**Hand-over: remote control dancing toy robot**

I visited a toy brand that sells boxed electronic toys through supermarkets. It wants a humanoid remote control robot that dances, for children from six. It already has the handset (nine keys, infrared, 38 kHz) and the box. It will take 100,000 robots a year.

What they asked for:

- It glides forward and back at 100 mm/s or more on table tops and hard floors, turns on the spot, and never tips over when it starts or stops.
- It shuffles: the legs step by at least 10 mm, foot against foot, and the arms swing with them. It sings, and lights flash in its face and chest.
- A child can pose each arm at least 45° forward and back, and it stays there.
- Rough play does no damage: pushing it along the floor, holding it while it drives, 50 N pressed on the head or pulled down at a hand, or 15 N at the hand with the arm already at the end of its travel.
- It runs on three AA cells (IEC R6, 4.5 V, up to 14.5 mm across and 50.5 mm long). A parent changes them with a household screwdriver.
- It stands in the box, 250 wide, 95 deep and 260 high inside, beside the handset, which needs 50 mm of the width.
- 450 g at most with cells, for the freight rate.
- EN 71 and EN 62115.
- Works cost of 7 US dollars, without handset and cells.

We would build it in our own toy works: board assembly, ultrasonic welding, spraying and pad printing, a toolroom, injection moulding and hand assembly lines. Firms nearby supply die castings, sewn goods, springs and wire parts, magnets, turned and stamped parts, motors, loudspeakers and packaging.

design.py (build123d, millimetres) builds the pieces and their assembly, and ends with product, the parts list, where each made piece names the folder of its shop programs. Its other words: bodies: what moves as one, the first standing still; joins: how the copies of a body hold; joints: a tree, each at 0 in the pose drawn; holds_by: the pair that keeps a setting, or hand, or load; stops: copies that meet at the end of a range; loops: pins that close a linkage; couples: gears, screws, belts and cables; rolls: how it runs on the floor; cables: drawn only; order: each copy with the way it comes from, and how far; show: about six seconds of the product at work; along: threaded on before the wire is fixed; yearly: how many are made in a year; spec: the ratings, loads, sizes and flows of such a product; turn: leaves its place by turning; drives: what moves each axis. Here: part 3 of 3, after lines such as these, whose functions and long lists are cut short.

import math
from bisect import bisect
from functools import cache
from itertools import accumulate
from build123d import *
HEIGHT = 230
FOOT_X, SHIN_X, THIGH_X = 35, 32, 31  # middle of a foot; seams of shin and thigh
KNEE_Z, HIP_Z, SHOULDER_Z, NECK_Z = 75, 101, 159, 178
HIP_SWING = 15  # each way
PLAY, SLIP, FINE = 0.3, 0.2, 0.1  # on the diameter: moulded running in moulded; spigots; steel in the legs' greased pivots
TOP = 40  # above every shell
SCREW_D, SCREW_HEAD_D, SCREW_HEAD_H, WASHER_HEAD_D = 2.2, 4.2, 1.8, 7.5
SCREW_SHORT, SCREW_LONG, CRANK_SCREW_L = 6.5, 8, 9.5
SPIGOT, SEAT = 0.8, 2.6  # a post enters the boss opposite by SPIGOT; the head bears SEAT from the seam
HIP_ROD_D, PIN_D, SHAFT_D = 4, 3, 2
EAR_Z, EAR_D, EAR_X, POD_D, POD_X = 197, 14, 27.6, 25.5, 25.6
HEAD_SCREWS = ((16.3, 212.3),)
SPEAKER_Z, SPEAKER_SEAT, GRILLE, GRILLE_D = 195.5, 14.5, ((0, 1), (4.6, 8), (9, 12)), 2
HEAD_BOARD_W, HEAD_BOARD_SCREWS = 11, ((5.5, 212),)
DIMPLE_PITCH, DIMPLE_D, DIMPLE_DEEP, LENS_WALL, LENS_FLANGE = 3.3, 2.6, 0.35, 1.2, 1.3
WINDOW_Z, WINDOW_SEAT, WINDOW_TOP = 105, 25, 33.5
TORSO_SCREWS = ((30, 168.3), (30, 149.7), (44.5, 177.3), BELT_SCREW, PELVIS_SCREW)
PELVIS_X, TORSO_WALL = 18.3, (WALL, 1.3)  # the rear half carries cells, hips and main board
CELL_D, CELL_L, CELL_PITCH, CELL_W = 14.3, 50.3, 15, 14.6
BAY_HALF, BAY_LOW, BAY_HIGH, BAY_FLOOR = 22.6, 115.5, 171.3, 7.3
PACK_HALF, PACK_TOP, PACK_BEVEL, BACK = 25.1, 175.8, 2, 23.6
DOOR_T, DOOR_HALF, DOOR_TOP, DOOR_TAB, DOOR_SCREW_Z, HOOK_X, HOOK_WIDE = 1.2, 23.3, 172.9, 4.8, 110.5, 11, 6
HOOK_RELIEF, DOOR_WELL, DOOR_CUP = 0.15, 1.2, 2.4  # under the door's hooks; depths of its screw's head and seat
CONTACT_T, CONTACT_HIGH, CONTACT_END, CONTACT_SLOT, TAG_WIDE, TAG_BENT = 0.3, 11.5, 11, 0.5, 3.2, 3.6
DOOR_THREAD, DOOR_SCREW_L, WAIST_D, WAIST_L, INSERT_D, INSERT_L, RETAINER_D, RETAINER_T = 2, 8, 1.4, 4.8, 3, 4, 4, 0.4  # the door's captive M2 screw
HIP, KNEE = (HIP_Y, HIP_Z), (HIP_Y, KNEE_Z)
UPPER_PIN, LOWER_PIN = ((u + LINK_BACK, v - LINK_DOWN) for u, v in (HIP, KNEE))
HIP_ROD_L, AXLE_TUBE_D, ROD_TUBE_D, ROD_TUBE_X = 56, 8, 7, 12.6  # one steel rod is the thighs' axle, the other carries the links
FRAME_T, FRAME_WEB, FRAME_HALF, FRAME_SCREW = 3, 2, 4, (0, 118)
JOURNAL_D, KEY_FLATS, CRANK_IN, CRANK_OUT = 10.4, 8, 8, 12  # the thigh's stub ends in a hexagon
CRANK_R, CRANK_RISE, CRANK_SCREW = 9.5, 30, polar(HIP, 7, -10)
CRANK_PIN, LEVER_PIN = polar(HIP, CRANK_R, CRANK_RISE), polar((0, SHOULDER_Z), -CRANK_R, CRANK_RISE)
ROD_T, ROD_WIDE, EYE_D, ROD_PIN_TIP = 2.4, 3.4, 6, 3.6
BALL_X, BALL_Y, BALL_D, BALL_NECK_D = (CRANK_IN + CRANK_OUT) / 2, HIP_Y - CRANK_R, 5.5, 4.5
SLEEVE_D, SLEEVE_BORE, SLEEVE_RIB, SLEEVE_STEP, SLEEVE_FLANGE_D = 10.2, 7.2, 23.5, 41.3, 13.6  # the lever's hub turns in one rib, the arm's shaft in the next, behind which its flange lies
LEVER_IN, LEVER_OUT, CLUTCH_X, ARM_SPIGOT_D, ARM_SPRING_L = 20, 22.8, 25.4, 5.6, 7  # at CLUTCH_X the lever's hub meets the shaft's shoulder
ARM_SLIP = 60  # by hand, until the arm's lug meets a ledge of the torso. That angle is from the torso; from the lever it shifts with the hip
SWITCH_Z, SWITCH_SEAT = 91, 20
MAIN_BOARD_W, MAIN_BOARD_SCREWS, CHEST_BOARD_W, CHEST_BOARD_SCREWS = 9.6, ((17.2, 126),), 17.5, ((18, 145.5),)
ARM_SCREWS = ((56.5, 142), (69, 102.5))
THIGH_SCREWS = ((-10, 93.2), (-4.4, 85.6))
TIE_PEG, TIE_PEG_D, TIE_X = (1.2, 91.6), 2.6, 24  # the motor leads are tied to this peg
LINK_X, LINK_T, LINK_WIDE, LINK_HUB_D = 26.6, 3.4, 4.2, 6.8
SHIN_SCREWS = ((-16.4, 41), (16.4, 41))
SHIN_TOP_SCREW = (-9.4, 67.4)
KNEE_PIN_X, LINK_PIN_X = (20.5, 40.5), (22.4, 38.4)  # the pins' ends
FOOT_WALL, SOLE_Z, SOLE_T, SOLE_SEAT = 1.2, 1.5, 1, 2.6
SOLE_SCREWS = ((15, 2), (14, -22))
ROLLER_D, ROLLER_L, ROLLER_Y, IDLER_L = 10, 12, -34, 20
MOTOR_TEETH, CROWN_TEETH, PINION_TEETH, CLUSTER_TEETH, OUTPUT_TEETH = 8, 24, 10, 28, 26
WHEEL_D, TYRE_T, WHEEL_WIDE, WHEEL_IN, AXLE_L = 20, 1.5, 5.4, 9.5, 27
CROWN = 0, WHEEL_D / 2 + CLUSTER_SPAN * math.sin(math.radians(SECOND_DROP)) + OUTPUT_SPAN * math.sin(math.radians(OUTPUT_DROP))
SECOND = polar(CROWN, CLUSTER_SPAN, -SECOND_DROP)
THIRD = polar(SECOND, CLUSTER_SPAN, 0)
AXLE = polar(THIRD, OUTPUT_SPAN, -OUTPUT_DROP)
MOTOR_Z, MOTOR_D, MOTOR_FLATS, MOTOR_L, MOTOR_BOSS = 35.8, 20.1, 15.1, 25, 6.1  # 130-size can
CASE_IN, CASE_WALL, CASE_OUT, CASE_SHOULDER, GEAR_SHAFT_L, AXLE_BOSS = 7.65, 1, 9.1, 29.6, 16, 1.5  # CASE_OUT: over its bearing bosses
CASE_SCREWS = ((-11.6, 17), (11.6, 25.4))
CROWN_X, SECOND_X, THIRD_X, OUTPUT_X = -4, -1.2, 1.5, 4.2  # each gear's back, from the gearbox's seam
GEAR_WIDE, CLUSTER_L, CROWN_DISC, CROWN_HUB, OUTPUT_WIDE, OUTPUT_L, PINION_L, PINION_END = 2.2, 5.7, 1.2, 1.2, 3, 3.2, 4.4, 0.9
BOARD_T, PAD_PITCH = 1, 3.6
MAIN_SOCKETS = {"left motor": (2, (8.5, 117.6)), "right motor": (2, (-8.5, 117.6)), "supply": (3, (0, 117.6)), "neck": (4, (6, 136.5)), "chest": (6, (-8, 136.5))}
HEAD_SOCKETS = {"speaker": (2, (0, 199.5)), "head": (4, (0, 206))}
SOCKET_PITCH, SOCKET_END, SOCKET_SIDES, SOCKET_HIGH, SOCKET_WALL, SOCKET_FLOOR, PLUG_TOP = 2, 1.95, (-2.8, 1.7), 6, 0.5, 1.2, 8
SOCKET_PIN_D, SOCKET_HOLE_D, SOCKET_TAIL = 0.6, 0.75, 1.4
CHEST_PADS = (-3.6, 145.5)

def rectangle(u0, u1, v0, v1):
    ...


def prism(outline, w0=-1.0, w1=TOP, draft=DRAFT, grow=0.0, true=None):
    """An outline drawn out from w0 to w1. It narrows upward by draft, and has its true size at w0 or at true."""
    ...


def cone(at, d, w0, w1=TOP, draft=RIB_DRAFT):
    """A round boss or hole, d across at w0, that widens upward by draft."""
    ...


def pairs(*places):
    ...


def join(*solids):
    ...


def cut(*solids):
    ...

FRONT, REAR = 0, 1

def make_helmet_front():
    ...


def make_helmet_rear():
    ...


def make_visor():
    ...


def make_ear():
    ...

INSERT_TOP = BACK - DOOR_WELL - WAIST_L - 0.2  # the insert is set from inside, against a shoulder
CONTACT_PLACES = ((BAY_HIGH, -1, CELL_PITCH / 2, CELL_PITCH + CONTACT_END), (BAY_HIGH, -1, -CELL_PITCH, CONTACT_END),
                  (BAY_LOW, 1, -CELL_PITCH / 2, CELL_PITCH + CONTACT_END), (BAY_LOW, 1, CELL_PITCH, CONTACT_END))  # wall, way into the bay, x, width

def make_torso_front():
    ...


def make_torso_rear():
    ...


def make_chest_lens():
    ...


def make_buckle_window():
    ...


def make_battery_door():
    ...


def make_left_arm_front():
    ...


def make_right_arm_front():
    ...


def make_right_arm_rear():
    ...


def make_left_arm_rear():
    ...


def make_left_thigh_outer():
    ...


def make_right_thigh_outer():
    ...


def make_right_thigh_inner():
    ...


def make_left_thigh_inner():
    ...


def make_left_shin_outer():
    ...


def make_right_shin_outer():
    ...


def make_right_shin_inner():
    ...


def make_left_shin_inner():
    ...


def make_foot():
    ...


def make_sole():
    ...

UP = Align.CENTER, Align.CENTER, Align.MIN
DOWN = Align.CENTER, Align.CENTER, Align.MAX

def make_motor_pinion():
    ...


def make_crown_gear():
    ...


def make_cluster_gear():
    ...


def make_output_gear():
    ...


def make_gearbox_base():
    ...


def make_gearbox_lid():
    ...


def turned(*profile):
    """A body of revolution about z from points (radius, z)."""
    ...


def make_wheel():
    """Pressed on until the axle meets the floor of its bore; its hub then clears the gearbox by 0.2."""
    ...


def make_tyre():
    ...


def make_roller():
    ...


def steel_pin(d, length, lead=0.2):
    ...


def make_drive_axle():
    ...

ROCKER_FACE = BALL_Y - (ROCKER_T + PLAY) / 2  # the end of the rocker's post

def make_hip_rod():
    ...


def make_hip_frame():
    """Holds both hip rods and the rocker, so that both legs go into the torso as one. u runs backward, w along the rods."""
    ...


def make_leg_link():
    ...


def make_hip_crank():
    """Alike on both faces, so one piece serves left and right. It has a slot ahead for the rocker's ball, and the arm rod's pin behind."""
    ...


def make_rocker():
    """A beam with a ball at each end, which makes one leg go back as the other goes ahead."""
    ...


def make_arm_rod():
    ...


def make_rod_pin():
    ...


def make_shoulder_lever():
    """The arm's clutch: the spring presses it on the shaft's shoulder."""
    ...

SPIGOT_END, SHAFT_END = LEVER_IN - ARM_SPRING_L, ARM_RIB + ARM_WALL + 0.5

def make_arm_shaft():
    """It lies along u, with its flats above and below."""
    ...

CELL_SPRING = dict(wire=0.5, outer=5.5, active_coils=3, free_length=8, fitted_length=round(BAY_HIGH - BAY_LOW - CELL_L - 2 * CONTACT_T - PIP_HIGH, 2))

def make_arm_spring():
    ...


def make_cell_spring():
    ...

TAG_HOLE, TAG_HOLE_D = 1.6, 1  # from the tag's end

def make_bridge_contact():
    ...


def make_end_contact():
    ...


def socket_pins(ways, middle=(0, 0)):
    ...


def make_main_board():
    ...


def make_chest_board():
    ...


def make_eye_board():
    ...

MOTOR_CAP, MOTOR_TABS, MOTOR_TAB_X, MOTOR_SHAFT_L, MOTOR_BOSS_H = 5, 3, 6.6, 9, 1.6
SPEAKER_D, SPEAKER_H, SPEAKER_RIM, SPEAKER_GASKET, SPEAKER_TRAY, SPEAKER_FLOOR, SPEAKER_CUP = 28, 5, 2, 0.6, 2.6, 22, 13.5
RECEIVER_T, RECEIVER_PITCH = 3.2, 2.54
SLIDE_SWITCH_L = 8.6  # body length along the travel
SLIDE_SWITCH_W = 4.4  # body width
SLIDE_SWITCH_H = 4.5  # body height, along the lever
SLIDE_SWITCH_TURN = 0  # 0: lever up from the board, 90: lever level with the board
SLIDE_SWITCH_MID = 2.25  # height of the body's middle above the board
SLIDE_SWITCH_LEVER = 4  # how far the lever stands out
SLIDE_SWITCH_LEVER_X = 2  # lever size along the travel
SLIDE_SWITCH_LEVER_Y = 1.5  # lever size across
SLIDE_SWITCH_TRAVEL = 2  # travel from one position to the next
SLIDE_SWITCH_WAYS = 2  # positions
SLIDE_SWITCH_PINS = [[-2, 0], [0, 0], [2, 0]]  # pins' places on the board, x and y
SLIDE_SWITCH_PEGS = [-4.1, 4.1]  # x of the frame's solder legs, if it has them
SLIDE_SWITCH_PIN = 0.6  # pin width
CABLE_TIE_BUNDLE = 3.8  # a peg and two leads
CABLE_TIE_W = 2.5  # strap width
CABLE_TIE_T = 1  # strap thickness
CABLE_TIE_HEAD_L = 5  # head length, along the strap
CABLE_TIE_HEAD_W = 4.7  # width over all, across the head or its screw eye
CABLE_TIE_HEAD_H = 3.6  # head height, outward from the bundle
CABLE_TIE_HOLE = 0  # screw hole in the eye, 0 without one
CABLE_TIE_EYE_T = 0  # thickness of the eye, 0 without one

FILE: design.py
def make_motor():
    with BuildPart() as motor:
        for less, top, length in ((0, 0, MOTOR_L - MOTOR_CAP), (1, MOTOR_CAP - MOTOR_L, MOTOR_CAP)):  # can and end cap
            with BuildSketch(Plane.XY.offset(top)):
                Circle((MOTOR_D - less) / 2)
                Rectangle(MOTOR_D, MOTOR_FLATS - less, mode=Mode.INTERSECT)
            extrude(amount=-length)
        fillet(motor.faces().sort_by(Axis.Z)[-1].edges(), 0.9)
        Cylinder(MOTOR_BOSS / 2, MOTOR_BOSS_H, align=UP)
        Cylinder(SHAFT_D / 2 + 0.02, 2 * MOTOR_BOSS_H + 2, mode=Mode.SUBTRACT)
        with Locations((0, 0, -MOTOR_L)):
            Cylinder(MOTOR_BOSS / 2, MOTOR_TABS / 2, align=DOWN)
            with Locations(*pairs((MOTOR_TAB_X, 0))):
                Box(0.4, 2, MOTOR_TABS, align=DOWN)
    return motor.part


def make_motor_shaft():
    with BuildPart() as shaft:
        with Locations((0, 0, MOTOR_SHAFT_L)):
            Cylinder(SHAFT_D / 2, MOTOR_SHAFT_L + MOTOR_BOSS_H + 0.9, align=DOWN)
        chamfer(shaft.edges().group_by(Axis.Z)[-1], 0.2)
    return shaft.part


def make_capacitor():
    with BuildPart() as disc:
        Cylinder(2, 1.6)
        fillet(disc.edges().filter_by(GeomType.CIRCLE), 0.6)
        Box(2 * MOTOR_TAB_X - 0.4, 0.5, 0.5)
    return disc.part


def make_speaker():
    r, lip, g = SPEAKER_D / 2, SPEAKER_D / 2 - SPEAKER_RIM - 0.8, -SPEAKER_GASKET
    with BuildPart() as basket:
        join(turned((0, -SPEAKER_TRAY), (SPEAKER_FLOOR / 2, -SPEAKER_TRAY), (lip, g), (r - SPEAKER_RIM, g), (r - SPEAKER_RIM, 0), (r, 0), (r, g - 0.5), (lip + 0.5, g - 0.5),
                    (SPEAKER_FLOOR / 2 + 0.4, -SPEAKER_TRAY - 0.5), (SPEAKER_CUP / 2, -SPEAKER_TRAY - 0.5), (SPEAKER_CUP / 2, -SPEAKER_H), (0, -SPEAKER_H)))
        with PolarLocations((SPEAKER_CUP + SPEAKER_FLOOR) / 4, 6):
            Hole(1.1)
        with Locations((0, -(SPEAKER_CUP + SPEAKER_FLOOR) / 4, -SPEAKER_TRAY - 0.5)):  # terminal strip
            Box(5, 3, 0.8, align=DOWN)
    return basket.part


def make_speaker_cone():
    line = (SPEAKER_D / 2 - SPEAKER_RIM - 0.02, -SPEAKER_GASKET), (SPEAKER_FLOOR / 2 - 1, -SPEAKER_GASKET), (4.8, 0.6 - SPEAKER_TRAY), (2.4, 1.5 - SPEAKER_TRAY), (0, 1.8 - SPEAKER_TRAY)
    return turned(*line, *((r, z + 0.25) for r, z in line[::-1]))


def make_slide_switch_body():
    run = SLIDE_SWITCH_TRAVEL * (SLIDE_SWITCH_WAYS - 1)
    with BuildPart() as body:
        with Locations(Location((0, 0, SLIDE_SWITCH_MID), (SLIDE_SWITCH_TURN, 0, 0))):
            Box(SLIDE_SWITCH_L - 0.4, SLIDE_SWITCH_W - 0.4, SLIDE_SWITCH_H)  # base
            with Locations((0, 0, 0.4)):
                Box(SLIDE_SWITCH_L, SLIDE_SWITCH_W, SLIDE_SWITCH_H - 0.8)  # steel frame folded round it
            with Locations((0, 0, SLIDE_SWITCH_H / 2)):
                Box(SLIDE_SWITCH_LEVER_X + run + 0.2, SLIDE_SWITCH_LEVER_Y + 0.2, 2, mode=Mode.SUBTRACT)
        with Locations(*[(x, y, -1.2) for x, y in SLIDE_SWITCH_PINS]):
            Box(SLIDE_SWITCH_PIN, 0.4, 4)
        for x in SLIDE_SWITCH_PEGS:
            with Locations((x, 0, -1)):
                Box(0.3, 1.1, 4)
    return body.part


def make_slide_switch_lever():
    with BuildPart() as lever:  # drawn at the -x end of its travel
        with Locations(Location((-SLIDE_SWITCH_TRAVEL * (SLIDE_SWITCH_WAYS - 1) / 2, 0, SLIDE_SWITCH_MID), (SLIDE_SWITCH_TURN, 0, 0))):
            with Locations((0, 0, SLIDE_SWITCH_H / 2 - 0.95)):
                Box(SLIDE_SWITCH_LEVER_X, SLIDE_SWITCH_LEVER_Y, SLIDE_SWITCH_LEVER + 0.95, align=(Align.CENTER, Align.CENTER, Align.MIN))
    return lever.part


def make_receiver():
    with BuildPart() as module:
        Box(7, 7.4, RECEIVER_T, align=DOWN)
        Sphere(2.2, arc_size1=0, align=UP)
        with Locations(*((x, 5.7, -RECEIVER_T + 0.6) for x in (-RECEIVER_PITCH, 0, RECEIVER_PITCH))):
            Box(0.5, 4, 0.4)
    return module.part


def make_cable_tie_tie():
    r = CABLE_TIE_BUNDLE / 2
    with BuildPart() as tie:
        with Locations((-r - CABLE_TIE_T / 2, 0, -r - CABLE_TIE_HEAD_H / 2)):
            Box(CABLE_TIE_HEAD_L, CABLE_TIE_HEAD_W, CABLE_TIE_HEAD_H)
            fillet(tie.edges().filter_by(Axis.Z), CABLE_TIE_HEAD_L / 5)
            fillet(tie.faces().sort_by(Axis.Z)[0].edges(), CABLE_TIE_T / 3)
            Box(CABLE_TIE_T * 2, CABLE_TIE_W + 0.6, CABLE_TIE_HEAD_H, mode=Mode.SUBTRACT)  # the slot for the tail
            Box(CABLE_TIE_T, CABLE_TIE_W, CABLE_TIE_HEAD_H)  # the tail, cut flush
        with BuildSketch(Plane.XZ):  # the strap leaves the head sideways and comes back down into it
            Circle(r + CABLE_TIE_T)
            with Locations((-(r + CABLE_TIE_T) / 2, -(r + CABLE_TIE_T) / 2)):
                Rectangle(r + CABLE_TIE_T, r + CABLE_TIE_T)
            Circle(r, mode=Mode.SUBTRACT)
            with Locations((-r / 2, -r / 2)):
                Rectangle(r, r, mode=Mode.SUBTRACT)
        extrude(amount=CABLE_TIE_W / 2, both=True)
        if CABLE_TIE_HOLE:  # the screw eye below the head, its back flush with the head's side, so that the tail runs along the wall
            with BuildSketch(Plane((-r - CABLE_TIE_T / 2 - CABLE_TIE_HEAD_L / 2, 0, -r - CABLE_TIE_HEAD_H - CABLE_TIE_HOLE), (0, 1, 0), (1, 0, 0))):
                Circle(CABLE_TIE_HOLE)
                with Locations((0, CABLE_TIE_HOLE / 2 + 0.5)):
                    Rectangle(1.4 * CABLE_TIE_HOLE, CABLE_TIE_HOLE + 1)
                Circle(CABLE_TIE_HOLE / 2, mode=Mode.SUBTRACT)
            extrude(amount=CABLE_TIE_EYE_T)
    return tie.part


def make_cell():
    r = CELL_D / 2
    return turned((0, 0), (r - 0.4, 0), (r, 0.5), (r, CELL_L - 1.7), (r - 0.4, CELL_L - 1.2), (2.55, CELL_L - 1.2), (2.55, CELL_L), (0, CELL_L))


def housing(ways, less, w0, w1):
    """The outline of a JST PH socket, less some wall."""
    half = (ways - 1) * SOCKET_PITCH / 2 + SOCKET_END
    return prism(rectangle(-half, half, *SOCKET_SIDES), w0, w1, 0, -less)


def polarising_key(ways, less, w0, w1):
    half = (ways - 1) * SOCKET_PITCH / 2 - 0.5 - less
    return prism(rectangle(-half, half, 0, SOCKET_SIDES[1]), w0, w1, 0)


def socket(ways):
    with BuildPart() as header:
        join(housing(ways, 0, 0, SOCKET_HIGH))
        cut(housing(ways, SOCKET_WALL, SOCKET_FLOOR, TOP), polarising_key(ways, 0, SOCKET_FLOOR, TOP))
        join(*(cone(at, SOCKET_PIN_D, -BOARD_T - SOCKET_TAIL, SOCKET_HIGH - 1, 0) for at in socket_pins(ways)))
    return header.part

def plug(ways):
    """As it sits in its socket."""
    with BuildPart() as body:
        join(housing(ways, SOCKET_WALL + 0.05, SOCKET_FLOOR, PLUG_TOP), polarising_key(ways, 0.05, SOCKET_FLOOR, PLUG_TOP), housing(ways, 0.05, SOCKET_HIGH + 0.8, PLUG_TOP))
        cut(*(cone(at, SOCKET_PIN_D, 0, SOCKET_HIGH, 0) for at in socket_pins(ways)))
    return body.part


def make_door_screw():
    r, waist = DOOR_THREAD / 2, WAIST_D / 2
    with BuildPart() as screw:
        join(turned((0, -DOOR_SCREW_L), (r - 0.3, -DOOR_SCREW_L), (r, 0.3 - DOOR_SCREW_L), (r, -WAIST_L), (waist, -WAIST_L), (waist, 0), (2 * r, 0), (2 * r, 0.9), (1.3, 1.5), (0, 1.5)))
        with Locations((0, 0, 1.5)):  # cross recess
            Box(2.2, 0.5, 1.8, mode=Mode.SUBTRACT)
            Box(0.5, 2.2, 1.8, mode=Mode.SUBTRACT)
    return screw.part


def make_retaining_washer():
    with BuildPart() as washer:
        Cylinder(RETAINER_D / 2, RETAINER_T, align=DOWN)
        Hole(WAIST_D / 2 + 0.05)  # it gives to let the thread through, and then keeps it
    return washer.part


def make_door_insert():
    with BuildPart() as insert:
        Cylinder(INSERT_D / 2, INSERT_L, align=DOWN)
        Hole(DOOR_THREAD / 2)
    return insert.part


def tapping_screw(length, washer=0.0):
    r, head = SCREW_D / 2, SCREW_HEAD_D / 2
    flange = ((washer / 2, 0), (washer / 2, 0.6), (head, 0.6)) if washer else ((head, 0),)
    with BuildPart() as screw:
        join(turned((0, -length), (0.2, -length), (r, 1.76 - length), (r, 0), *flange, (head, 1.06), (1.4, SCREW_HEAD_H), (0, SCREW_HEAD_H)))
        with Locations((0, 0, SCREW_HEAD_H)):  # cross recess
            Box(2.2, 0.5, 2, mode=Mode.SUBTRACT)
            Box(0.5, 2.2, 2, mode=Mode.SUBTRACT)
    return screw.part


# ---------------------------------------------------------------- where the pieces go (of two copies, the first is the robot's left, +x)

SIDES = 1, -1
AHEAD, BEHIND = Plane.XZ.location, Plane((0, 0, 0), x_dir=(-1, 0, 0), z_dir=(0, 1, 0)).location
WASHER_SCREW_L, GEAR_RATIO = 6, CROWN_TEETH / MOTOR_TEETH * (CLUSTER_TEETH / PINION_TEETH) ** 2 * OUTPUT_TEETH / PINION_TEETH
STEP = HIP_SWING - 1
STRIDE = 2 * (HIP_Z - KNEE_Z) * math.sin(math.radians(STEP))


def across(x, way=1, y=0.0, z=0.0, turn=0.0):
    """A piece whose w points along way * x."""
    return Plane((x, y, z), x_dir=(0, way, 0), z_dir=(way, 0, 0)).location * Rot(0, 0, turn)


def facing(x, y, z, way):
    """A piece whose w points along way * y."""
    return Pos(x, y, z) * (BEHIND if way > 0 else AHEAD)


def in_mesh(turn, teeth, at, other_teeth, other):
    """How the other gear stands when this one stands at turn."""
    toward = math.degrees(math.atan2(other[1] - at[1], other[0] - at[0]))
    return toward + 180 + 180 / other_teeth - (turn - toward) * teeth / other_teeth


CROWN_TURN = 90 + 180 / CROWN_TEETH
SECOND_TURN = in_mesh(CROWN_TURN, PINION_TEETH, CROWN, CLUSTER_TEETH, SECOND)
THIRD_TURN = in_mesh(SECOND_TURN, PINION_TEETH, SECOND, CLUSTER_TEETH, THIRD)
OUTPUT_TURN = in_mesh(THIRD_TURN, PINION_TEETH, THIRD, OUTPUT_TEETH, AXLE)
FEET = [s * FOOT_X for s in SIDES]
ROD_X = CRANK_IN - PLAY / 2 - ROD_T
BUNDLE = TIE_PEG[0], TIE_PEG[1] + (CABLE_TIE_BUNDLE - TIE_PEG_D) / 2 - 0.04
BOARD_SCREWS = ((-MAIN_BOARD_W, -1, MAIN_BOARD_SCREWS), (BOARD_T - CHEST_BOARD_W, 1, CHEST_BOARD_SCREWS), (BOARD_T - HEAD_BOARD_W, 1, HEAD_BOARD_SCREWS))  # y of the heads, their way, places
CELL_ENDS = ((CELL_PITCH, BAY_LOW, 1), (0, BAY_HIGH, -1), (-CELL_PITCH, BAY_LOW, 1))  # x, the wall that its spring stands on, way to its plus


def on_wall(wall, way, x):
    return Plane((x, BAY_FLOOR, wall), x_dir=(way, 0, 0), z_dir=(0, 0, way)).location


def socket_place(name):
    """Sockets stand on the front of the main board and on the back of the eye board."""
    (x, z), y, way = (MAIN_SOCKETS[name][1], -MAIN_BOARD_W, -1) if name in MAIN_SOCKETS else (HEAD_SOCKETS[name][1], BOARD_T - HEAD_BOARD_W, 1)
    return facing(x, y, z, way)


SOCKETS = {ways: [name for name, (own, _) in {**MAIN_SOCKETS, **HEAD_SOCKETS}.items() if own == ways] for ways in (2, 3, 4, 6)}


def motor_place(x):
    return Plane((x, 0, MOTOR_Z), x_dir=(0, 1, 0), z_dir=(0, 0, -1)).location


if __name__ == "__main__":
    ear, foot, sole, wheel, tyre, roller, link, crank, rod, lever = (make() for make in (
        make_ear, make_foot, make_sole, make_wheel, make_tyre, make_roller, make_leg_link, make_hip_crank, make_arm_rod, make_shoulder_lever))
    base, lid, pinion, crown, cluster, output, axle, motor, motor_shaft, capacitor = (make() for make in (
        make_gearbox_base, make_gearbox_lid, make_motor_pinion, make_crown_gear, make_cluster_gear, make_output_gear, make_drive_axle, make_motor, make_motor_shaft, make_capacitor))
    cell, cell_spring, arm_spring, bridge, end_contact, tie = make_cell(), make_cell_spring(), make_arm_spring(), make_bridge_contact(), make_end_contact(), make_cable_tie_tie()
    hip_rod, rod_pin, arm_shaft = make_hip_rod(), make_rod_pin(), make_arm_shaft()
    short, long, crank_screw, washer_screw = tapping_screw(SCREW_SHORT), tapping_screw(SCREW_LONG), tapping_screw(CRANK_SCREW_L), tapping_screw(WASHER_SCREW_L, WASHER_HEAD_D)
    sockets, plugs = ({ways: make(ways) for ways in SOCKETS} for make in (socket, plug))
    gear_shaft, idler, knee_pin, link_pin = (steel_pin(*size) for size in (
        (SHAFT_D, GEAR_SHAFT_L), (SHAFT_D, IDLER_L), (PIN_D, KNEE_PIN_X[1] - KNEE_PIN_X[0]), (PIN_D, LINK_PIN_X[1] - LINK_PIN_X[0])))
    assembly = Compound(children=[
        BEHIND * make_torso_rear(),  # Torso rear-1
        AHEAD * make_torso_front(),  # Torso front-1
        AHEAD * make_chest_lens(),  # Chest lens-1
        AHEAD * make_buckle_window(),  # Buckle window-1
        BEHIND * make_battery_door(),  # Battery door-1
        *[facing(x, SEAT, z, 1) * long for x, z in pairs(*TORSO_SCREWS)],  # Torso screw
        facing(0, BACK - DOOR_WELL, DOOR_SCREW_Z, 1) * make_door_screw(),  # Door screw-1
        facing(0, BACK - DOOR_CUP - 0.1, DOOR_SCREW_Z, 1) * make_retaining_washer(),  # Retaining washer-1
        facing(0, INSERT_TOP - INSERT_L, DOOR_SCREW_Z, -1) * make_door_insert(),  # Door insert-1
        BEHIND * make_helmet_rear(),  # Helmet rear-1
        AHEAD * make_helmet_front(),  # Helmet front-1
        AHEAD * make_visor(),  # Visor-1
        *[across(s * (POD_X - 3.4), s, 0, EAR_Z) * ear for s in SIDES],  # Ear
        *[facing(x, SEAT, z, 1) * long for x, z in pairs(*HEAD_SCREWS)],  # Helmet screw
        facing(0, SPEAKER_SEAT, SPEAKER_Z, 1) * make_speaker(),  # Speaker-1
        facing(0, SPEAKER_SEAT, SPEAKER_Z, 1) * make_speaker_cone(),  # Speaker cone-1
        facing(0, BOARD_T - MAIN_BOARD_W, 0, -1) * make_main_board(),  # Main board-1
        facing(0, BOARD_T - CHEST_BOARD_W, 0, -1) * make_chest_board(),  # Chest lamp board-1
        facing(0, BOARD_T - HEAD_BOARD_W, 0, -1) * make_eye_board(),  # Eye lamp board-1
        *[facing(x, y, z, way) * short for y, way, at in BOARD_SCREWS for x, z in pairs(*at)],  # Board screw
        *[socket_place(name) * sockets[2] for name in SOCKETS[2]],  # Two-way socket
        *[socket_place(name) * sockets[3] for name in SOCKETS[3]],  # Three-way socket
        *[socket_place(name) * sockets[4] for name in SOCKETS[4]],  # Four-way socket
        *[socket_place(name) * sockets[6] for name in SOCKETS[6]],  # Six-way socket
        *[socket_place(name) * plugs[2] for name in SOCKETS[2]],  # Two-way plug
        *[socket_place(name) * plugs[3] for name in SOCKETS[3]],  # Three-way plug
        *[socket_place(name) * plugs[4] for name in SOCKETS[4]],  # Four-way plug
        *[socket_place(name) * plugs[6] for name in SOCKETS[6]],  # Six-way plug
        facing(0, LENS_WALL - WINDOW_SEAT, WINDOW_Z, -1) * make_receiver(),  # Infrared receiver-1
        facing(0, SWITCH_SEAT - SLIDE_SWITCH_H, SWITCH_Z, 1) * make_slide_switch_body(),  # Switch-1
        facing(0, SWITCH_SEAT - SLIDE_SWITCH_H, SWITCH_Z, 1) * make_slide_switch_lever(),  # Switch lever-1
        *[on_wall(wall, way, x) * bridge for wall, way, x, wide in CONTACT_PLACES if wide > CONTACT_END],  # Bridge contact
        *[on_wall(wall, way, x) * end_contact for wall, way, x, wide in CONTACT_PLACES if wide == CONTACT_END],  # End contact
        *[on_wall(wall, way, x) * Pos(0, CELL_W - BAY_FLOOR, CONTACT_T) * cell_spring for x, wall, way in CELL_ENDS],  # Cell spring
        *[on_wall(wall, way, x) * Pos(0, CELL_W - BAY_FLOOR, CONTACT_T + CELL_SPRING["fitted_length"]) * cell for x, wall, way in CELL_ENDS],  # Cell
        across(0) * make_hip_frame(),  # Hip frame-1
        facing(0, -FRAME_T, FRAME_SCREW[1], -1) * long,  # Frame screw-1
        *[across(-HIP_ROD_L / 2, 1, *at) * hip_rod for at in (HIP, UPPER_PIN)],  # Hip rod
        facing(0, BALL_Y, HIP_Z, 1) * make_rocker(),  # Rocker-1
        facing(0, ROCKER_FACE, HIP_Z, -1) * washer_screw,  # Rocker screw-1
        *[across(s * BALL_X) * crank for s in SIDES],  # Hip crank
        *[across(s * CRANK_IN, -s, *CRANK_SCREW) * crank_screw for s in SIDES],  # Crank screw
        *[across(s * (ROD_X + ROD_T / 2) - ROD_T / 2) * rod for s in SIDES],  # Arm rod
        *[across(s * CRANK_IN, s, *at) * rod_pin for at in (CRANK_PIN, LEVER_PIN) for s in SIDES],  # Rod pin
        *[across(s * LEVER_OUT, -s, 0, SHOULDER_Z, 90 - s * (90 + CRANK_RISE)) * lever for s in SIDES],  # Shoulder lever
        *[Pos(0, 0, SHOULDER_Z) * Rot(0, 0, 90 - 90 * s) * arm_shaft for s in SIDES],  # Arm shaft
        *[across(s * SPIGOT_END, s, 0, SHOULDER_Z) * arm_spring for s in SIDES],  # Arm spring
        *[across(s * SPIGOT_END, -s, 0, SHOULDER_Z) * washer_screw for s in SIDES],  # Spring screw
        AHEAD * make_left_arm_front(),  # Left arm front-1
        BEHIND * make_left_arm_rear(),  # Left arm rear-1
        AHEAD * make_right_arm_front(),  # Right arm front-1
        BEHIND * make_right_arm_rear(),  # Right arm rear-1
        *[facing(x, SEAT, z, 1) * long for x, z in pairs(*ARM_SCREWS)],  # Arm screw
        across(THIGH_X) * make_left_thigh_outer(),  # Left thigh outer-1
        across(THIGH_X, -1) * make_left_thigh_inner(),  # Left thigh inner-1
        across(-THIGH_X, -1) * make_right_thigh_outer(),  # Right thigh outer-1
        across(-THIGH_X) * make_right_thigh_inner(),  # Right thigh inner-1
        *[across(s * (THIGH_X - SEAT), -s, *at) * long for at in THIGH_SCREWS for s in SIDES],  # Thigh screw
        *[across(s * TIE_X, 1, *BUNDLE, 48) * Rot(-90, 0, 0) * tie for s in SIDES],  # Cable tie
        *[across(s * (LINK_X + LINK_T), -s, *LOWER_PIN) * link for s in SIDES],  # Leg link
        across(SHIN_X) * make_left_shin_outer(),  # Left shin outer-1
        across(SHIN_X, -1) * make_left_shin_inner(),  # Left shin inner-1
        across(-SHIN_X, -1) * make_right_shin_outer(),  # Right shin outer-1
        across(-SHIN_X) * make_right_shin_inner(),  # Right shin inner-1
        *[across(s * (SHIN_X - SEAT), -s, *at) * long for at in (*SHIN_SCREWS, SHIN_TOP_SCREW) for s in SIDES],  # Shin screw
        *[across(s * KNEE_PIN_X[0], s, *KNEE) * knee_pin for s in SIDES],  # Knee pin
        *[across(s * LINK_PIN_X[0], s, *LOWER_PIN) * link_pin for s in SIDES],  # Link pin
        *[Pos(x, 0, SOLE_Z) * foot for x in FEET],  # Foot
        *[Pos(x, 0, SOLE_Z) * sole for x in FEET],  # Sole
        *[Pos(x + u, y, SOLE_Z + SOLE_SEAT) * Rot(180, 0, 0) * short for u, y in pairs(*SOLE_SCREWS) for x in FEET],  # Sole screw
        *[across(x, 1, ROLLER_Y, ROLLER_D / 2) * roller for x in FEET],  # Roller
        *[across(x - IDLER_L / 2, 1, ROLLER_Y, ROLLER_D / 2) * idler for x in FEET],  # Idler axle
        *[across(x, -1) * base for x in FEET],  # Gearbox base
        *[across(x) * lid for x in FEET],  # Gearbox lid
        *[across(x + SEAT, 1, *at) * long for at in CASE_SCREWS for x in FEET],  # Gearbox screw
        *[across(x - GEAR_SHAFT_L / 2, 1, *at) * gear_shaft for at in (CROWN, SECOND, THIRD) for x in FEET],  # Gear shaft
        *[motor_place(x) * motor for x in FEET],  # Motor
        *[motor_place(x) * motor_shaft for x in FEET],  # Motor shaft
        *[motor_place(x) * Pos(0, 0, -MOTOR_L - MOTOR_TABS + 0.6) * capacitor for x in FEET],  # Motor capacitor
        *[motor_place(x) * Pos(0, 0, MOTOR_SHAFT_L - PINION_L + PINION_END) * pinion for x in FEET],  # Motor pinion
        *[across(x + CROWN_X, 1, *CROWN, CROWN_TURN) * crown for x in FEET],  # Crown gear
        *[across(x + back, 1, *at, turn) * cluster for back, at, turn in ((SECOND_X, SECOND, SECOND_TURN), (THIRD_X, THIRD, THIRD_TURN)) for x in FEET],  # Cluster gear
        *[across(x + OUTPUT_X, 1, *AXLE, OUTPUT_TURN) * output for x in FEET],  # Output gear
        *[across(x - AXLE_L / 2, 1, *AXLE) * axle for x in FEET],  # Drive axle
        *[across(x + s * WHEEL_IN, s, *AXLE) * wheel for s in SIDES for x in FEET],  # Wheel
        *[across(x + s * WHEEL_IN, s, *AXLE) * tyre for s in SIDES for x in FEET],  # Tyre
    ])


# ---------------------------------------------------------------- product

X, Y, Z = [1, 0, 0], [0, 1, 0], [0, 0, 1]
MINUS_X, MINUS_Y, MINUS_Z = [-1, 0, 0], [0, -1, 0], [0, 0, -1]
WAYS = {2: "Two-way", 3: "Three-way", 4: "Four-way", 6: "Six-way"}
LEGS = (("left", 1, 1), ("right", -1, 2))  # name, side, number of its copies


def copies(name, count, first=1, step=1):
    return [f"{name}-{first + k * step}" for k in range(count)]


def made(material, finish, *names, **more):
    return {name: {"folder": name.lower().replace(" ", "_"), "material": material, "finish": finish, **more} for name in names}


def bought(what, *names, **more):
    return {name: {"bought": what, **more} for name in names}


def hinge(name, on, moves, at, axis=X, **more):
    return {"name": name, "type": "hinge", "on": on, "moves": moves, "at": list(at), "axis": axis, **more}


def put(names, way=None, travel=30):
    return {"put": [names] if isinstance(names, str) else names, **({"from": way, "travel": travel} if way else {})}


def connector(name, half):
    """The copy that is a connector's plug or socket."""
    return next(f"{WAYS[ways]} {half}-{names.index(name) + 1}" for ways, names in SOCKETS.items() if name in names)


def connectors(half, *names):
    return [connector(name, half) for name in names]


def side_bodies(name, n):
    side, own = name.title(), lambda piece, count=1: copies(piece, count, n, 2)
    return {
        f"{name} thigh": [f"{side} thigh outer-1", f"{side} thigh inner-1", *own("Thigh screw", 2), *own("Cable tie"), *own("Hip crank"), *own("Crank screw"), *own("Rod pin")],
        f"{name} shin": [f"{side} shin outer-1", f"{side} shin inner-1", *own("Shin screw", 3), *own("Sole screw", 4), *own("Gearbox screw", 2), *own("Gear shaft", 3),
                         *(f"{piece}-{n}" for piece in ("Knee pin", "Link pin", "Foot", "Sole", "Idler axle", "Gearbox base", "Gearbox lid", "Motor", "Motor capacitor"))],
        f"{name} link": own("Leg link"),
        f"{name} rod": own("Arm rod"),
        f"{name} lever": [*own("Shoulder lever"), f"Rod pin-{n + 2}"],
        f"{name} arm": [f"{side} arm front-1", f"{side} arm rear-1", *own("Arm screw", 2), *own("Arm shaft"), *own("Arm spring"), *own("Spring screw")],
        f"{name} wheels": [*own("Drive axle"), *own("Output gear"), *own("Wheel", 2), *own("Tyre", 2)],
        f"{name} third gear": [f"Cluster gear-{n + 2}"],
        f"{name} second gear": own("Cluster gear"),
        f"{name} crown": own("Crown gear"),
        f"{name} rotor": [*own("Motor shaft"), *own("Motor pinion")],
        f"{name} roller": own("Roller"),
    }


def side_joints(name, s, n):
    shin, x = f"{name} shin", s * FOOT_X
    return [
        hinge(f"{name} hip", "torso", f"{name} thigh", (s * PELVIS_X, *HIP), **({"range": [-HIP_SWING, HIP_SWING], "holds_by": "load"} if s > 0 else {})),
        hinge(f"{name} knee", f"{name} thigh", shin, (s * THIGH_X, *KNEE)),
        hinge(f"{name} link", "torso", f"{name} link", (s * (LINK_X + LINK_T / 2), *UPPER_PIN)),
        hinge(f"{name} rod", f"{name} thigh", f"{name} rod", (s * (ROD_X + ROD_T / 2), *CRANK_PIN)),
        hinge(f"{name} shoulder", "torso", f"{name} lever", (s * SLEEVE_RIB, 0, SHOULDER_Z)),
        hinge(f"{name} arm", f"{name} lever", f"{name} arm", (s * CLUTCH_X, 0, SHOULDER_Z), range=[-ARM_SLIP, ARM_SLIP], holds_by=[f"Arm spring-{n}", f"Shoulder lever-{n}"]),
        hinge(f"{name} wheels", shin, f"{name} wheels", (x, *AXLE)),
        hinge(f"{name} third gear", shin, f"{name} third gear", (x + THIRD_X, *THIRD)),
        hinge(f"{name} second gear", shin, f"{name} second gear", (x + SECOND_X, *SECOND)),
        hinge(f"{name} crown", shin, f"{name} crown", (x + CROWN_X, *CROWN)),
        hinge(f"{name} rotor", shin, f"{name} rotor", (x, 0, MOTOR_Z), Z),
        hinge(f"{name} roller", shin, f"{name} roller", (x, ROLLER_Y, ROLLER_D / 2)),
    ]


def side_loops(name, s):
    swing = math.radians(HIP_SWING)
    creep = Vector(s * (math.sqrt(BALL_X ** 2 - (CRANK_R * math.tan(swing)) ** 2) - BALL_X), CRANK_R * (1 - 1 / math.cos(swing)))  # the ball's way in the crank's slot
    return [
        {"between": [f"{name} thigh", "rocker"], "type": "slot", "at": [s * BALL_X, BALL_Y, HIP_Z], "axis": Y, "along": list(creep.normalized())},
        {"between": [f"{name} link", f"{name} shin"], "at": [s * (LINK_X + LINK_T / 2), *LOWER_PIN], "axis": X},
        {"between": [f"{name} rod", f"{name} lever"], "at": [s * (ROD_X + ROD_T / 2), *LEVER_PIN], "axis": X},
    ]


def side_couples(name, n):
    return [
        {"follows": f"{name} third gear", "drive": f"{name} wheels", "ratio": -OUTPUT_TEETH / PINION_TEETH, "between": [f"Cluster gear-{n + 2}", f"Output gear-{n}"]},
        {"follows": f"{name} second gear", "drive": f"{name} third gear", "ratio": -CLUSTER_TEETH / PINION_TEETH, "between": [f"Cluster gear-{n}", f"Cluster gear-{n + 2}"]},
        {"follows": f"{name} crown", "drive": f"{name} second gear", "ratio": -CLUSTER_TEETH / PINION_TEETH, "between": [f"Crown gear-{n}", f"Cluster gear-{n}"]},
        {"follows": f"{name} rotor", "drive": f"{name} crown", "ratio": CROWN_TEETH / MOTOR_TEETH, "between": [f"Motor pinion-{n}", f"Crown gear-{n}"]},
    ]


def side_joins(name, n):
    return [[f"Motor pinion-{n}", f"Motor shaft-{n}", "press"], [f"Output gear-{n}", f"Drive axle-{n}", "press"], [f"Motor capacitor-{n}", f"Motor-{n}", "solder"],
            [f"Hip rod-{n}", "Hip frame-1", "press"], [f"Rod pin-{n}", f"Hip crank-{n}", "press"], [f"Rod pin-{n + 2}", f"Shoulder lever-{n}", "press"],
            [f"Link pin-{n}", f"{name.title()} shin outer-1", "press"],
            *([f"Wheel-{k}", f"Drive axle-{n}", "press"] for k in (n, n + 2)), *([f"Tyre-{k}", f"Wheel-{k}", "press"] for k in (n, n + 2))]  # tyres are stretched on


def side_order(name, s, n):
    side, inner, own = name.title(), [-s, 0, 0], lambda piece, count=1: copies(piece, count, n, 2)
    group = lambda what, *steps: {"group": f"{name} {what}", "steps": list(steps)}
    return [
        group("motor", put([*own("Motor"), *own("Motor shaft")]), put(own("Motor pinion"), MINUS_Z), put(own("Motor capacitor"), Z)),
        group("axle", put(own("Drive axle")), put(own("Output gear"), X)),
        group("near wheel", put(own("Wheel")), put(own("Tyre"), MINUS_X)),
        group("far wheel", put(f"Wheel-{n + 2}"), put(f"Tyre-{n + 2}", X)),
        group("gearbox", put(own("Gearbox base")), put(own("Gear shaft", 3), X), put(own("Crown gear"), X), put(own("Cluster gear"), X), put(f"Cluster gear-{n + 2}", X),
              put(f"@{name} axle", X), put(f"@{name} motor", X), put(own("Gearbox lid"), X), put(own("Gearbox screw", 2), X), put(f"@{name} near wheel", X), put(f"@{name} far wheel", MINUS_X)),
        group("roller", put(own("Idler axle")), put(own("Roller"), X)),
        group("foot", put(own("Sole")), put(f"@{name} roller", Z), put(f"@{name} gearbox", Z), put(own("Foot"), Z, 70), put(own("Sole screw", 4), MINUS_Z)),
        group("arm", put(f"{side} arm rear-1"), put(own("Arm shaft"), MINUS_Y), put(f"{side} arm front-1", MINUS_Y), put(own("Arm screw", 2), Y),
              put(own("Shoulder lever"), inner), put(own("Arm spring"), inner), put(own("Spring screw"), inner)),  # the screw bites 2 mm before it meets the spring, and draws it down
        group("crank", put(own("Hip crank")), put(own("Arm rod"), inner), put(own("Rod pin"), inner)),
        group("thigh", put(f"{side} thigh inner-1"), {"put": own("Cable tie"), "in_place": "tied"}),
        group("leg", put(f"{side} shin outer-1"), put(f"@{name} foot", inner, 60), put([*own("Knee pin"), *own("Link pin")], inner), put(f"{side} thigh outer-1", inner, 40),
              put(own("Leg link"), inner), put(f"@{name} thigh", inner), put(own("Thigh screw", 2), inner), put(f"{side} shin inner-1", inner, 40), put(own("Shin screw", 3), inner, 40),
              put(f"@{name} crank", inner), put(own("Crank screw"), inner)),
    ]


POWER_D, SIGNAL_D = 0.9, 0.7  # stranded 28 and 30 AWG, crimped into their plugs


def wire(d, colour, *runs):
    """A wire through runs (body, point, point, ...), heading at each point midway between its two chords."""
    stations = [(body, Vector(*point)) for body, *points in runs for point in points]
    chords = [(b - a).normalized() for (_, a), (_, b) in zip(stations, stations[1:])]
    ways = [(a + b).normalized() for a, b in zip([chords[0], *chords], [*chords, chords[-1]])]
    return {"d": d, "finish": f"{colour} plastic", "through": [[body, [round(c, 2) for c in at], [round(c, 3) for c in way]] for (body, at), way in zip(stations, ways)]}


def from_plug(name, k, *turn):
    """Way k of a plug, counted from -x, its wire's first straight bit, and a quarter turn toward (x, z)."""
    ways, (x, z) = {**MAIN_SOCKETS, **HEAD_SOCKETS}[name]
    x, (y, way) = socket_pins(ways, (x, z))[k][0], (-MAIN_BOARD_W - PLUG_TOP, -1) if name in MAIN_SOCKETS else (BOARD_T - HEAD_BOARD_W + PLUG_TOP, 1)
    return [(x, y, z), *((x + turn[0] * BEND * (1 - math.cos(a)), y + way * (0.3 + BEND * math.sin(a)), z + turn[1] * BEND * (1 - math.cos(a))) for a in (0, math.pi / 4, math.pi / 2))]


def motor_wire(name, s, k):
    """Over the crank and through the pelvis's side, through the thigh's notch and tie, behind the knee pin and out of the tongue to a motor tab."""
    way, tab = 2 * k - 1, MOTOR_Z + MOTOR_L + MOTOR_TABS - 0.7
    shift, sided = 0.55 * way, lambda *points: [(s * x, y, z) for x, y, z in points]
    lane, tied = THIGH_X + 1.4 + shift, (TIE_PEG[0] - 0.48 * way, TIE_PEG[1] + (TIE_PEG_D + POWER_D) / 2 + 0.05)
    return wire(POWER_D, ("red", "black")[k],
                ("torso", *from_plug(f"{name} motor", k if s > 0 else 1 - k, 0, -1),
                 *sided((9.5 + way, -19.6, 111.8), (11.6 + shift, -15, 110), (13.4 + shift, -7, 110), (13.6 + shift, -0.4 - shift, 109.2), (14.6, 2.4 - shift, 106.4), (17, 2.8 - shift, 104.2))),
                (f"{name} thigh", *sided((20.4, 2.8 - shift, 103.9), (22.8, 3.4 - shift, 102), (22.6, 3.4 - shift, 98.8), (21.6, 2.6 - shift, 96.4), (TIE_X - 1, tied[0], tied[1] + 0.3), (TIE_X + 1.3, *tied), (29, tied[0], 92.6),
                                         (lane, 1, 88.6), (lane, 0.6, 84), (lane, -0.8, 79), (lane, -1.6, KNEE_Z))),
                (f"{name} shin", *sided((lane, -2, 69.5), (33.4, 2.8 * way - 1, 65), (FOOT_X - 0.8, way * (MOTOR_TAB_X - 0.2), tab))))


def neck_wire(colour, k):
    """Behind the chest board, between the arm rods and up the neck, with a loop in the helmet to plug it in by."""
    start, end, x = from_plug("neck", k, 0, 1), from_plug("head", k, 0, 1), k - 1.5
    return wire(SIGNAL_D, colour, ("torso", *start, (start[0][0] - 0.4, -18, 141.2), (start[0][0] - 1.4, -14.8, 142), (x + 1, -11.6, 146), (x, -8, 158), (x, -1.5, 172), (x, 0, 180), (x, 2.6, 186), (x, 7, 197),
                                   (x, 9, 212), (x, 6.4, 220), (x, 2.2, 218), (end[0][0], 1.2, 213), *end[::-1]))


def speaker_wire(k):
    s, end = 2 * k - 1, from_plug("speaker", k, 2 * k - 1, 0)
    return wire(SIGNAL_D, "yellow", ("torso", (s * 1.4, *SPEAKER_TAG), (s * 1.6, SPEAKER_TAG[0] - 1, SPEAKER_TAG[1]), (s * 5, 6.4, 186.6), (s * 12, 4, 189), (s * 15, 4, 198), (s * 11.4, 5, 209), (s * 10.6, 4.6, 218),
                                     (s * 6, 3, 217), (s * 6.6, 2.2, 208), (s * 7, 1.4, 201.6), *end[::-1]))


def chest_wire(colour, k):
    """From the back of the chest board, in a loop under the collar."""
    x, y, z, end = CHEST_PADS[0] + k * PAD_PITCH, BOARD_T - CHEST_BOARD_W, CHEST_PADS[1], from_plug("chest", k + 3, 0, 1)
    return wire(SIGNAL_D, colour, ("torso", (x, y, z), (x, y + 0.4, z), (x, y + 2.4, z + 2.4), (x - 1, y + 1.8, 158), (x - 3, y + 1.4, 168), (-10.5 + k, y + 2, 172), (-16 + k, y + 2, 167), (-14 + k, y + 2, 156),
                                   (-10.5 + 1.6 * k, y + 2.4, 145), (end[0][0] - 0.6, -15.4, 141.6), (end[0][0], -18.4, 141.2), *end[::-1]))


def receiver_wire(colour, k):
    """From leg k of a 1838 receiver (output, minus, plus, counted from +x), round the board's edge, in a loop in the side of the chest."""
    x, y, z, end = (1 - k) * RECEIVER_PITCH, RECEIVER_T - 0.6 + LENS_WALL - WINDOW_SEAT, WINDOW_Z + 7.7, from_plug("chest", k, -0.6, 0.8)
    return wire(SIGNAL_D, colour, ("torso", (x, y, z), (x, y - 0.1, z + 0.5), (x - 0.4, y - 1.2, z + 4), (x / 2 - 5, y + 0.6, z + 9.4 - k), (-14, -16.4, 122.5 - k), (-21.6, -11, 123 - k), (-22.4 - k, -3, 131),
                                   (-24, -4 - k, 142), (-24, -11, 144 - k), (-20.5, -15.5, 140.6 - k / 2), (end[0][0] - 4.4, -19, 140.4), *end[::-1]))


TAG_Y, TAG_REACH = BAY_FLOOR - TORSO_WALL[REAR] - CONTACT_T - POWER_D / 2, 2 * CONTACT_T + TAG_BENT - TAG_HOLE
PLUS_TAG, MINUS_TAG = (-CELL_PITCH, TAG_Y, BAY_HIGH - TAG_REACH), (CELL_PITCH, TAG_Y, BAY_LOW + TAG_REACH)
SWITCH_PIN_Y, SPEAKER_TAG = SWITCH_SEAT - SLIDE_SWITCH_H - 2.5, (SPEAKER_SEAT - SPEAKER_TRAY - 1.3, SPEAKER_Z - (SPEAKER_CUP + SPEAKER_FLOOR) / 4)
BEND = 3 * POWER_D
CABLES = [
    wire(SIGNAL_D, "white", ("torso", (0, SWITCH_PIN_Y, SWITCH_Z + 0.2), (-1.2, 14, 93.4), (-3, 15.2, 98), (-3.2, 12.4, 104.6), (-3, 6.4, 109), (-3.4, 3, 114), (-3.4, 2.4, 120), (-3.6, -1.6, 123.4),
                             (-3.8, -5.6, 120), (-3.8, -6, 114.6), (-3, -10, 112), (-2, -17, 111.8), *from_plug("supply", 0, 0, -1)[::-1])),  # over the hip frame, clear of the arm rod's pin
    wire(POWER_D, "red", ("torso", PLUS_TAG, (-8, 4.6, 168), (-3, 4.6, 163), (-2, 4.4, 150), (-2, 1, 132), (-2.6, -5, 122), (-2.6, -6, 114.6), (-1.6, -10, 112), (0, -17, 111.8), *from_plug("supply", 1, 0, -1)[::-1])),
    wire(POWER_D, "black", ("torso", MINUS_TAG, (15, 4.6, 122), (12, 1, 123), (10, -4, 119), (7, -6, 114), (3.6, -10, 112), (2, -17, 111.8), *from_plug("supply", 2, 0, -1)[::-1])),
    wire(SIGNAL_D, "black", ("torso", (2, SWITCH_PIN_Y, SWITCH_Z + 0.2), (2.4, 14, 93.4), (3.4, 15.2, 98), (6, 13, 106), (11, 8, 111.6), (14, 4.6, 114), (CELL_PITCH - 0.6, *MINUS_TAG[1:]))),
    *(motor_wire(name, s, k) for name, s, n in LEGS for k in (0, 1)),
    *(neck_wire(colour, k) for k, colour in enumerate(("yellow", "yellow", "green", "black"))),
    *(speaker_wire(k) for k in (0, 1)),
    *(chest_wire(colour, k) for k, colour in enumerate(("orange", "blue", "black"))),
    *(receiver_wire(colour, k) for k, colour in enumerate(("white", "black", "red"))),
]

product = {
    "name": "Remote-controlled dancing toy robot",
    "yearly": 100000,
    "pieces": {
        **made("ABS", "white plastic", "Torso rear", "Torso front", "Battery door", "Helmet rear", "Helmet front",
               *(f"{side} {piece}" for side in ("Left", "Right") for piece in ("arm front", "arm rear", "thigh outer", "thigh inner", "shin outer", "shin inner"))),
        **made("ABS", "black plastic", "Ear", "Foot", "Sole"),
        **made("PS", "clear #1e64ff plastic", "Visor"),
        **made("PS", "clear #9db4ff plastic", "Chest lens"),
        **made("PC", "black plastic", "Buckle window"),  # dyed to pass infrared only
        **made("acetal (POM)", "white plastic", "Motor pinion", "Crown gear", "Cluster gear", "Output gear", "Hip crank", "Arm rod", "Rocker", "Arm shaft"),
        **made("acetal (POM)", "black plastic", "Leg link"),
        **made("PP", "black plastic", "Wheel", "Roller"),
        **made("PA6", "white plastic", "Gearbox base", "Gearbox lid", "Shoulder lever", "Hip frame"),  # the drive axles run straight in the nylon
        **made("TPE", "black rubber", "Tyre"),
        **made("cold-heading steel C10C", "nickel", "Drive axle", "Rod pin"),
        **made("bolt steel 23MnB4", "nickel", "Hip rod"),
        **made("brass C260", "nickel", "Bridge contact", "End contact", set=True),
        **made("spring steel", "nickel", "Cell spring", "Arm spring"),
        **made("FR4", "green", "Main board"),
        **made("FR4", "white", "Chest lamp board", "Eye lamp board"),
        **bought(f"TAPPING {SCREW_D}x{SCREW_LONG}", "Torso screw", "Helmet screw", "Arm screw", "Thigh screw", "Shin screw", "Gearbox screw", "Frame screw"),
        **bought(f"TAPPING {SCREW_D}x{SCREW_SHORT}", "Board screw", "Sole screw"),
        **bought(f"TAPPING {SCREW_D}x{CRANK_SCREW_L}", "Crank screw"),
        **bought(f"captive pan head screw M{DOOR_THREAD} x {DOOR_SCREW_L}, waisted shank", "Door screw", material="steel", finish="zinc steel", grams=0.25,
                 threads=[{"male": True, "d": DOOR_THREAD, "pitch": 0.4, "from": [0, 0, -WAIST_L], "to": [0, 0, -DOOR_SCREW_L]}]),
        **bought(f"retaining washer for captive screws M{DOOR_THREAD}, nylon", "Retaining washer", material="pa66", finish="natural white nylon", grams=0.01, flexible=True),
        **bought(f"INSERT M{DOOR_THREAD}x{INSERT_L}", "Door insert"),
        **{f"{word} {half}": {"bought": f"JST PH {what}, {ways} ways, 2 A", "material": "pa66 and tinned brass", "finish": "natural white nylon", "grams": round(grams * (ways + 1), 2)}
           for ways, word in WAYS.items() for half, what, grams in (("socket", "top-entry header", 0.04), ("plug", "housing with crimp contacts", 0.04))},
        **bought(f"washer-head tapping screw {SCREW_D} x {WASHER_SCREW_L}", "Rocker screw", "Spring screw", material="steel", finish="zinc steel", grams=0.45,
                 threads=[{"male": True, "d": SCREW_D, "pitch": -0.8, "from": [0, 0, 0], "to": [0, 0, -WASHER_SCREW_L]}]),
        **bought(f"ISO2338 {SHAFT_D}x{GEAR_SHAFT_L}", "Gear shaft"),
        **bought(f"ISO2338 {SHAFT_D}x{IDLER_L}", "Idler axle"),
        **bought(f"ISO2338 {PIN_D}x{KNEE_PIN_X[1] - KNEE_PIN_X[0]:g}", "Knee pin"),
        **bought(f"ISO2338 {PIN_D}x{LINK_PIN_X[1] - LINK_PIN_X[0]:g}", "Link pin"),
        **bought("CELL AA", "Cell", grams=23),  # alkaline
        **bought("small brushed DC motor 130, 6 V, 12500 rpm", "Motor", material="steel", finish="zinc steel", grams=16.6),
        **bought("small brushed DC motor 130, 6 V, 12500 rpm", "Motor shaft", material="steel", finish="steel", grams=0.27),
        **bought("ceramic disc capacitor 100 nF 50 V, tinned leads", "Motor capacitor", material="copper", finish="orange plastic", grams=0.1),
        **bought("small loudspeaker 28 x 5, 8 ohm, 0.5 W", "Speaker", material="zinc steel", finish="zinc steel", grams=5.3),
        **bought("small loudspeaker 28 x 5, 8 ohm, 0.5 W", "Speaker cone", material="paper or polyester film", finish="black", grams=0.16, flexible=True),
        **bought("slide switch SPDT, 8.6 x 4.4, 2 mm travel, lever 4", "Switch", material="zinc steel", finish="zinc steel", grams=0.37),
        **bought("slide switch SPDT, 8.6 x 4.4, 2 mm travel, lever 4", "Switch lever", material="pom", finish="black plastic", grams=0.04),
        **bought("cable tie 2.5 x 100, nylon, 80 N", "Cable tie", material="pa66", finish="natural white nylon", grams=0.3, flexible=True),
        **bought("infrared receiver module 38 kHz, 2.7 to 5.5 V", "Infrared receiver", material="epoxy", finish="black plastic", grams=0.4),
    },
    "bodies": {"torso": ["Torso rear-1"], "rocker": ["Rocker-1"], "switch lever": ["Switch lever-1"], **{body: parts for name, s, n in LEGS for body, parts in side_bodies(name, n).items()}},

    "joins": [
        ["Visor-1", "Helmet front-1", "glue"], ["Chest lens-1", "Torso front-1", "glue"], ["Buckle window-1", "Torso front-1", "glue"],
        ["Speaker-1", "Helmet rear-1", "glue"], ["Infrared receiver-1", "Buckle window-1", "glue"], ["Switch-1", "Torso rear-1", "glue"],
        *([plate, "Torso rear-1", "stake"] for plate in (*copies("Bridge contact", 2), *copies("End contact", 2))),
        *([f"Cable tie-{n}", f"{name.title()} thigh inner-1", "tie"] for name, s, n in LEGS),
        ["Cell spring-1", "End contact-2", "solder"], ["Cell spring-2", "Bridge contact-1", "solder"], ["Cell spring-3", "Bridge contact-2", "solder"],
        *([connector(name, "socket"), board, "solder"] for board, names in (("Main board-1", MAIN_SOCKETS), ("Eye lamp board-1", HEAD_SOCKETS)) for name in names),
        *([connector(name, "plug"), connector(name, "socket"), "press"] for name in (*MAIN_SOCKETS, *HEAD_SOCKETS)),
        ["Door insert-1", "Torso rear-1", "press"],  # set hot
        *(pair for name, s, n in LEGS for pair in side_joins(name, n)),
    ],
    "joints": [
        *side_joints(*LEGS[0]), *side_joints(*LEGS[1]),
        hinge("rocker", "torso", "rocker", (0, BALL_Y, HIP_Z), Y),
        {"name": "power", "type": "slide", "on": "torso", "moves": "switch lever", "at": [0, SWITCH_SEAT, SWITCH_Z], "axis": MINUS_X, "range": [0, SLIDE_SWITCH_TRAVEL], "holds_by": ["Switch lever-1", "Switch-1"]},
    ],
    "stops": [
        {"joint": "left hip", "at": -HIP_SWING, "between": ["Hip crank-1", "Hip frame-1"]}, {"joint": "left hip", "at": HIP_SWING, "between": ["Hip crank-2", "Hip frame-1"]},
        *({"joint": f"{name} arm", "at": way * ARM_SLIP, "between": [f"{name.title()} arm {half}-1", f"Torso {half}-1"]} for name, s, n in LEGS for way, half in ((-1, "rear"), (1, "front"))),
    ],
    "loops": [loop for name, s, n in LEGS for loop in side_loops(name, s)],
    "couples": [couple for name, s, n in LEGS for couple in side_couples(name, n)],
    # At 4.5 V the motor gives 0.7 mN m at 7000 rpm, and 1.3 at its driver's limit of 0.36 A; through 61:1, at half efficiency
    "drives": [{"joint": f"{name} wheels", "by": [f"Motor-{n}", f"Motor shaft-{n}"], "rated": 0.02, "peak": 0.04, "speed": round(7000 * 6 / GEAR_RATIO)} for name, s, n in LEGS],
    "rolls": {"along": MINUS_Y, "wheels": [*([f"{name} wheels", f"Tyre-{n}", f"Tyre-{n + 2}"] for name, s, n in LEGS), *([f"{name} roller", f"Roller-{n}"] for name, s, n in LEGS)]},
    # One rail: 4.5 V from three AA cells, 0.6 A in use and 0.9 A at most, through two MOSFETs and a 0.75 A PTC fuse; two power wires in the three-way plug.
    # The controller's own rail, 4.2 V and 50 mA, hangs on it behind a diode and a capacitor.
    # Slide switch (0.1 A): it pulls the second MOSFET's gate to the cells' minus; the third wire of that plug, and one to the minus tag.
    # Each foot motor: one bridge of a DRV8833, which has its own dead time and limits a stalled motor to 0.36 A (0.8 W); two power wires through knee and hip,
    # tied in the thigh, and a two-way plug. The controller ramps each start and stop over 0.15 s (0.08 g; the robot tips at 0.17 g), and lets the motors coast at rest.
    # Speaker: a BC817 and 10 ohm. Eye lamps: a controller output. Both by four signal wires through the neck, plugged at each end; the speaker plugs into the eye board.
    # Chest lamps: two controller outputs. Infrared receiver: filtered supply and a controller input. Both by six wires in one plug, long enough to lay the chest aside.
    # There are no brakes, encoders or stop button: the slide switch cuts everything.
    # Leads are soldered to motors, tags, switch, speaker, chest board and receiver on the bench, with a dab of hot melt that isn't drawn
    "cables": CABLES,
    "order": [
        *side_order(*LEGS[0]), *side_order(*LEGS[1]),
        {"group": "hips", "steps": [put("Hip frame-1"), put(copies("Hip rod", 2), X, 60), put("Rocker-1", MINUS_Y), put("Rocker screw-1", MINUS_Y), put("@left leg", X, 40), put("@right leg", MINUS_X, 40)]},
        {"group": "main board", "steps": [put("Main board-1"), put(connectors("socket", *MAIN_SOCKETS), MINUS_Y)]},
        {"group": "eye board", "steps": [put("Eye lamp board-1"), put(connectors("socket", *HEAD_SOCKETS), Y)]},
        {"group": "chest", "steps": [put("Torso front-1"), put(["Chest lens-1", "Buckle window-1"], Y, 40), put("Infrared receiver-1", Y, 40), put("Chest lamp board-1", Y), put(copies("Board screw", 2, 3), Y)]},
        {"group": "face", "steps": [put("Helmet front-1"), put("Visor-1", Y, 40), put("@eye board", Y), put(copies("Board screw", 2, 5), Y), put(connectors("plug", *HEAD_SOCKETS), Y)]},
        {"group": "helmet back", "steps": [put("Helmet rear-1"), put(["Speaker-1", "Speaker cone-1"], MINUS_Y), put(copies("Ear", 2), MINUS_Y)]},
        *({"group": f"contact {k}", "steps": [put(plate), put(f"Cell spring-{k}", [0, 0, CELL_ENDS[k - 1][2]])]} for k, plate in ((1, "End contact-2"), (2, "Bridge contact-1"), (3, "Bridge contact-2"))),
        put("Torso rear-1"), put("End contact-1", Y), *(put(f"@contact {k}", Y) for k in (1, 2, 3)),
        put(["Switch-1", "Switch lever-1"], MINUS_Y), put("Door insert-1", MINUS_Y),
        put("@left arm", MINUS_Y, 50), put("@right arm", MINUS_Y, 50), put("@hips", MINUS_Y, 70), put("Frame screw-1", MINUS_Y),
        *({"put": [f"Rod pin-{n + 2}"], "path": [[-s * (ROD_PIN_TIP + ROD_T + 0.6), 0, 0], [0, -30, 0]]} for name, s, n in LEGS),
        put("@main board", MINUS_Y), put(copies("Board screw", 2), MINUS_Y), put(connectors("plug", *MAIN_SOCKETS), MINUS_Y),
        put("@chest", MINUS_Y, 40), put(copies("Torso screw", 2 * len(TORSO_SCREWS)), Y),
        put("@helmet back", Y, 40), put("@face", MINUS_Y, 40), put(copies("Helmet screw", 2), Y, 40),
        put(copies("Cell", 3), Y), put("Retaining washer-1", Y),
        {"put": ["Battery door-1"], "turn": {"at": [0, BACK, DOOR_TOP], "axis": X, "angle": 25}, "from": [0, 1, -0.8], "travel": 30}, put("Door screw-1", Y),
    ],
    "show": [
        {"light": True, "seconds": 0.5},
        *({"move": {"left hip": STEP * (-1) ** k, "roll": round((k + 0.5) * STRIDE, 1)}, "seconds": 0.45} for k in range(5)),
        {"move": {"left hip": 0, "roll": 130}, "seconds": 0.8},
        {"move": {"left arm": -35, "right arm": -35}, "seconds": 0.6},
        *({"move": {"left hip": way * STEP}, "seconds": 0.45} for way in (1, -1, 1)),
        {"move": {"left hip": 0, "roll": 0}, "seconds": 1.4},
    ],
    "spec": {"size": [185, 80, HEIGHT], "grams": 330, "volts": 4.5},
}
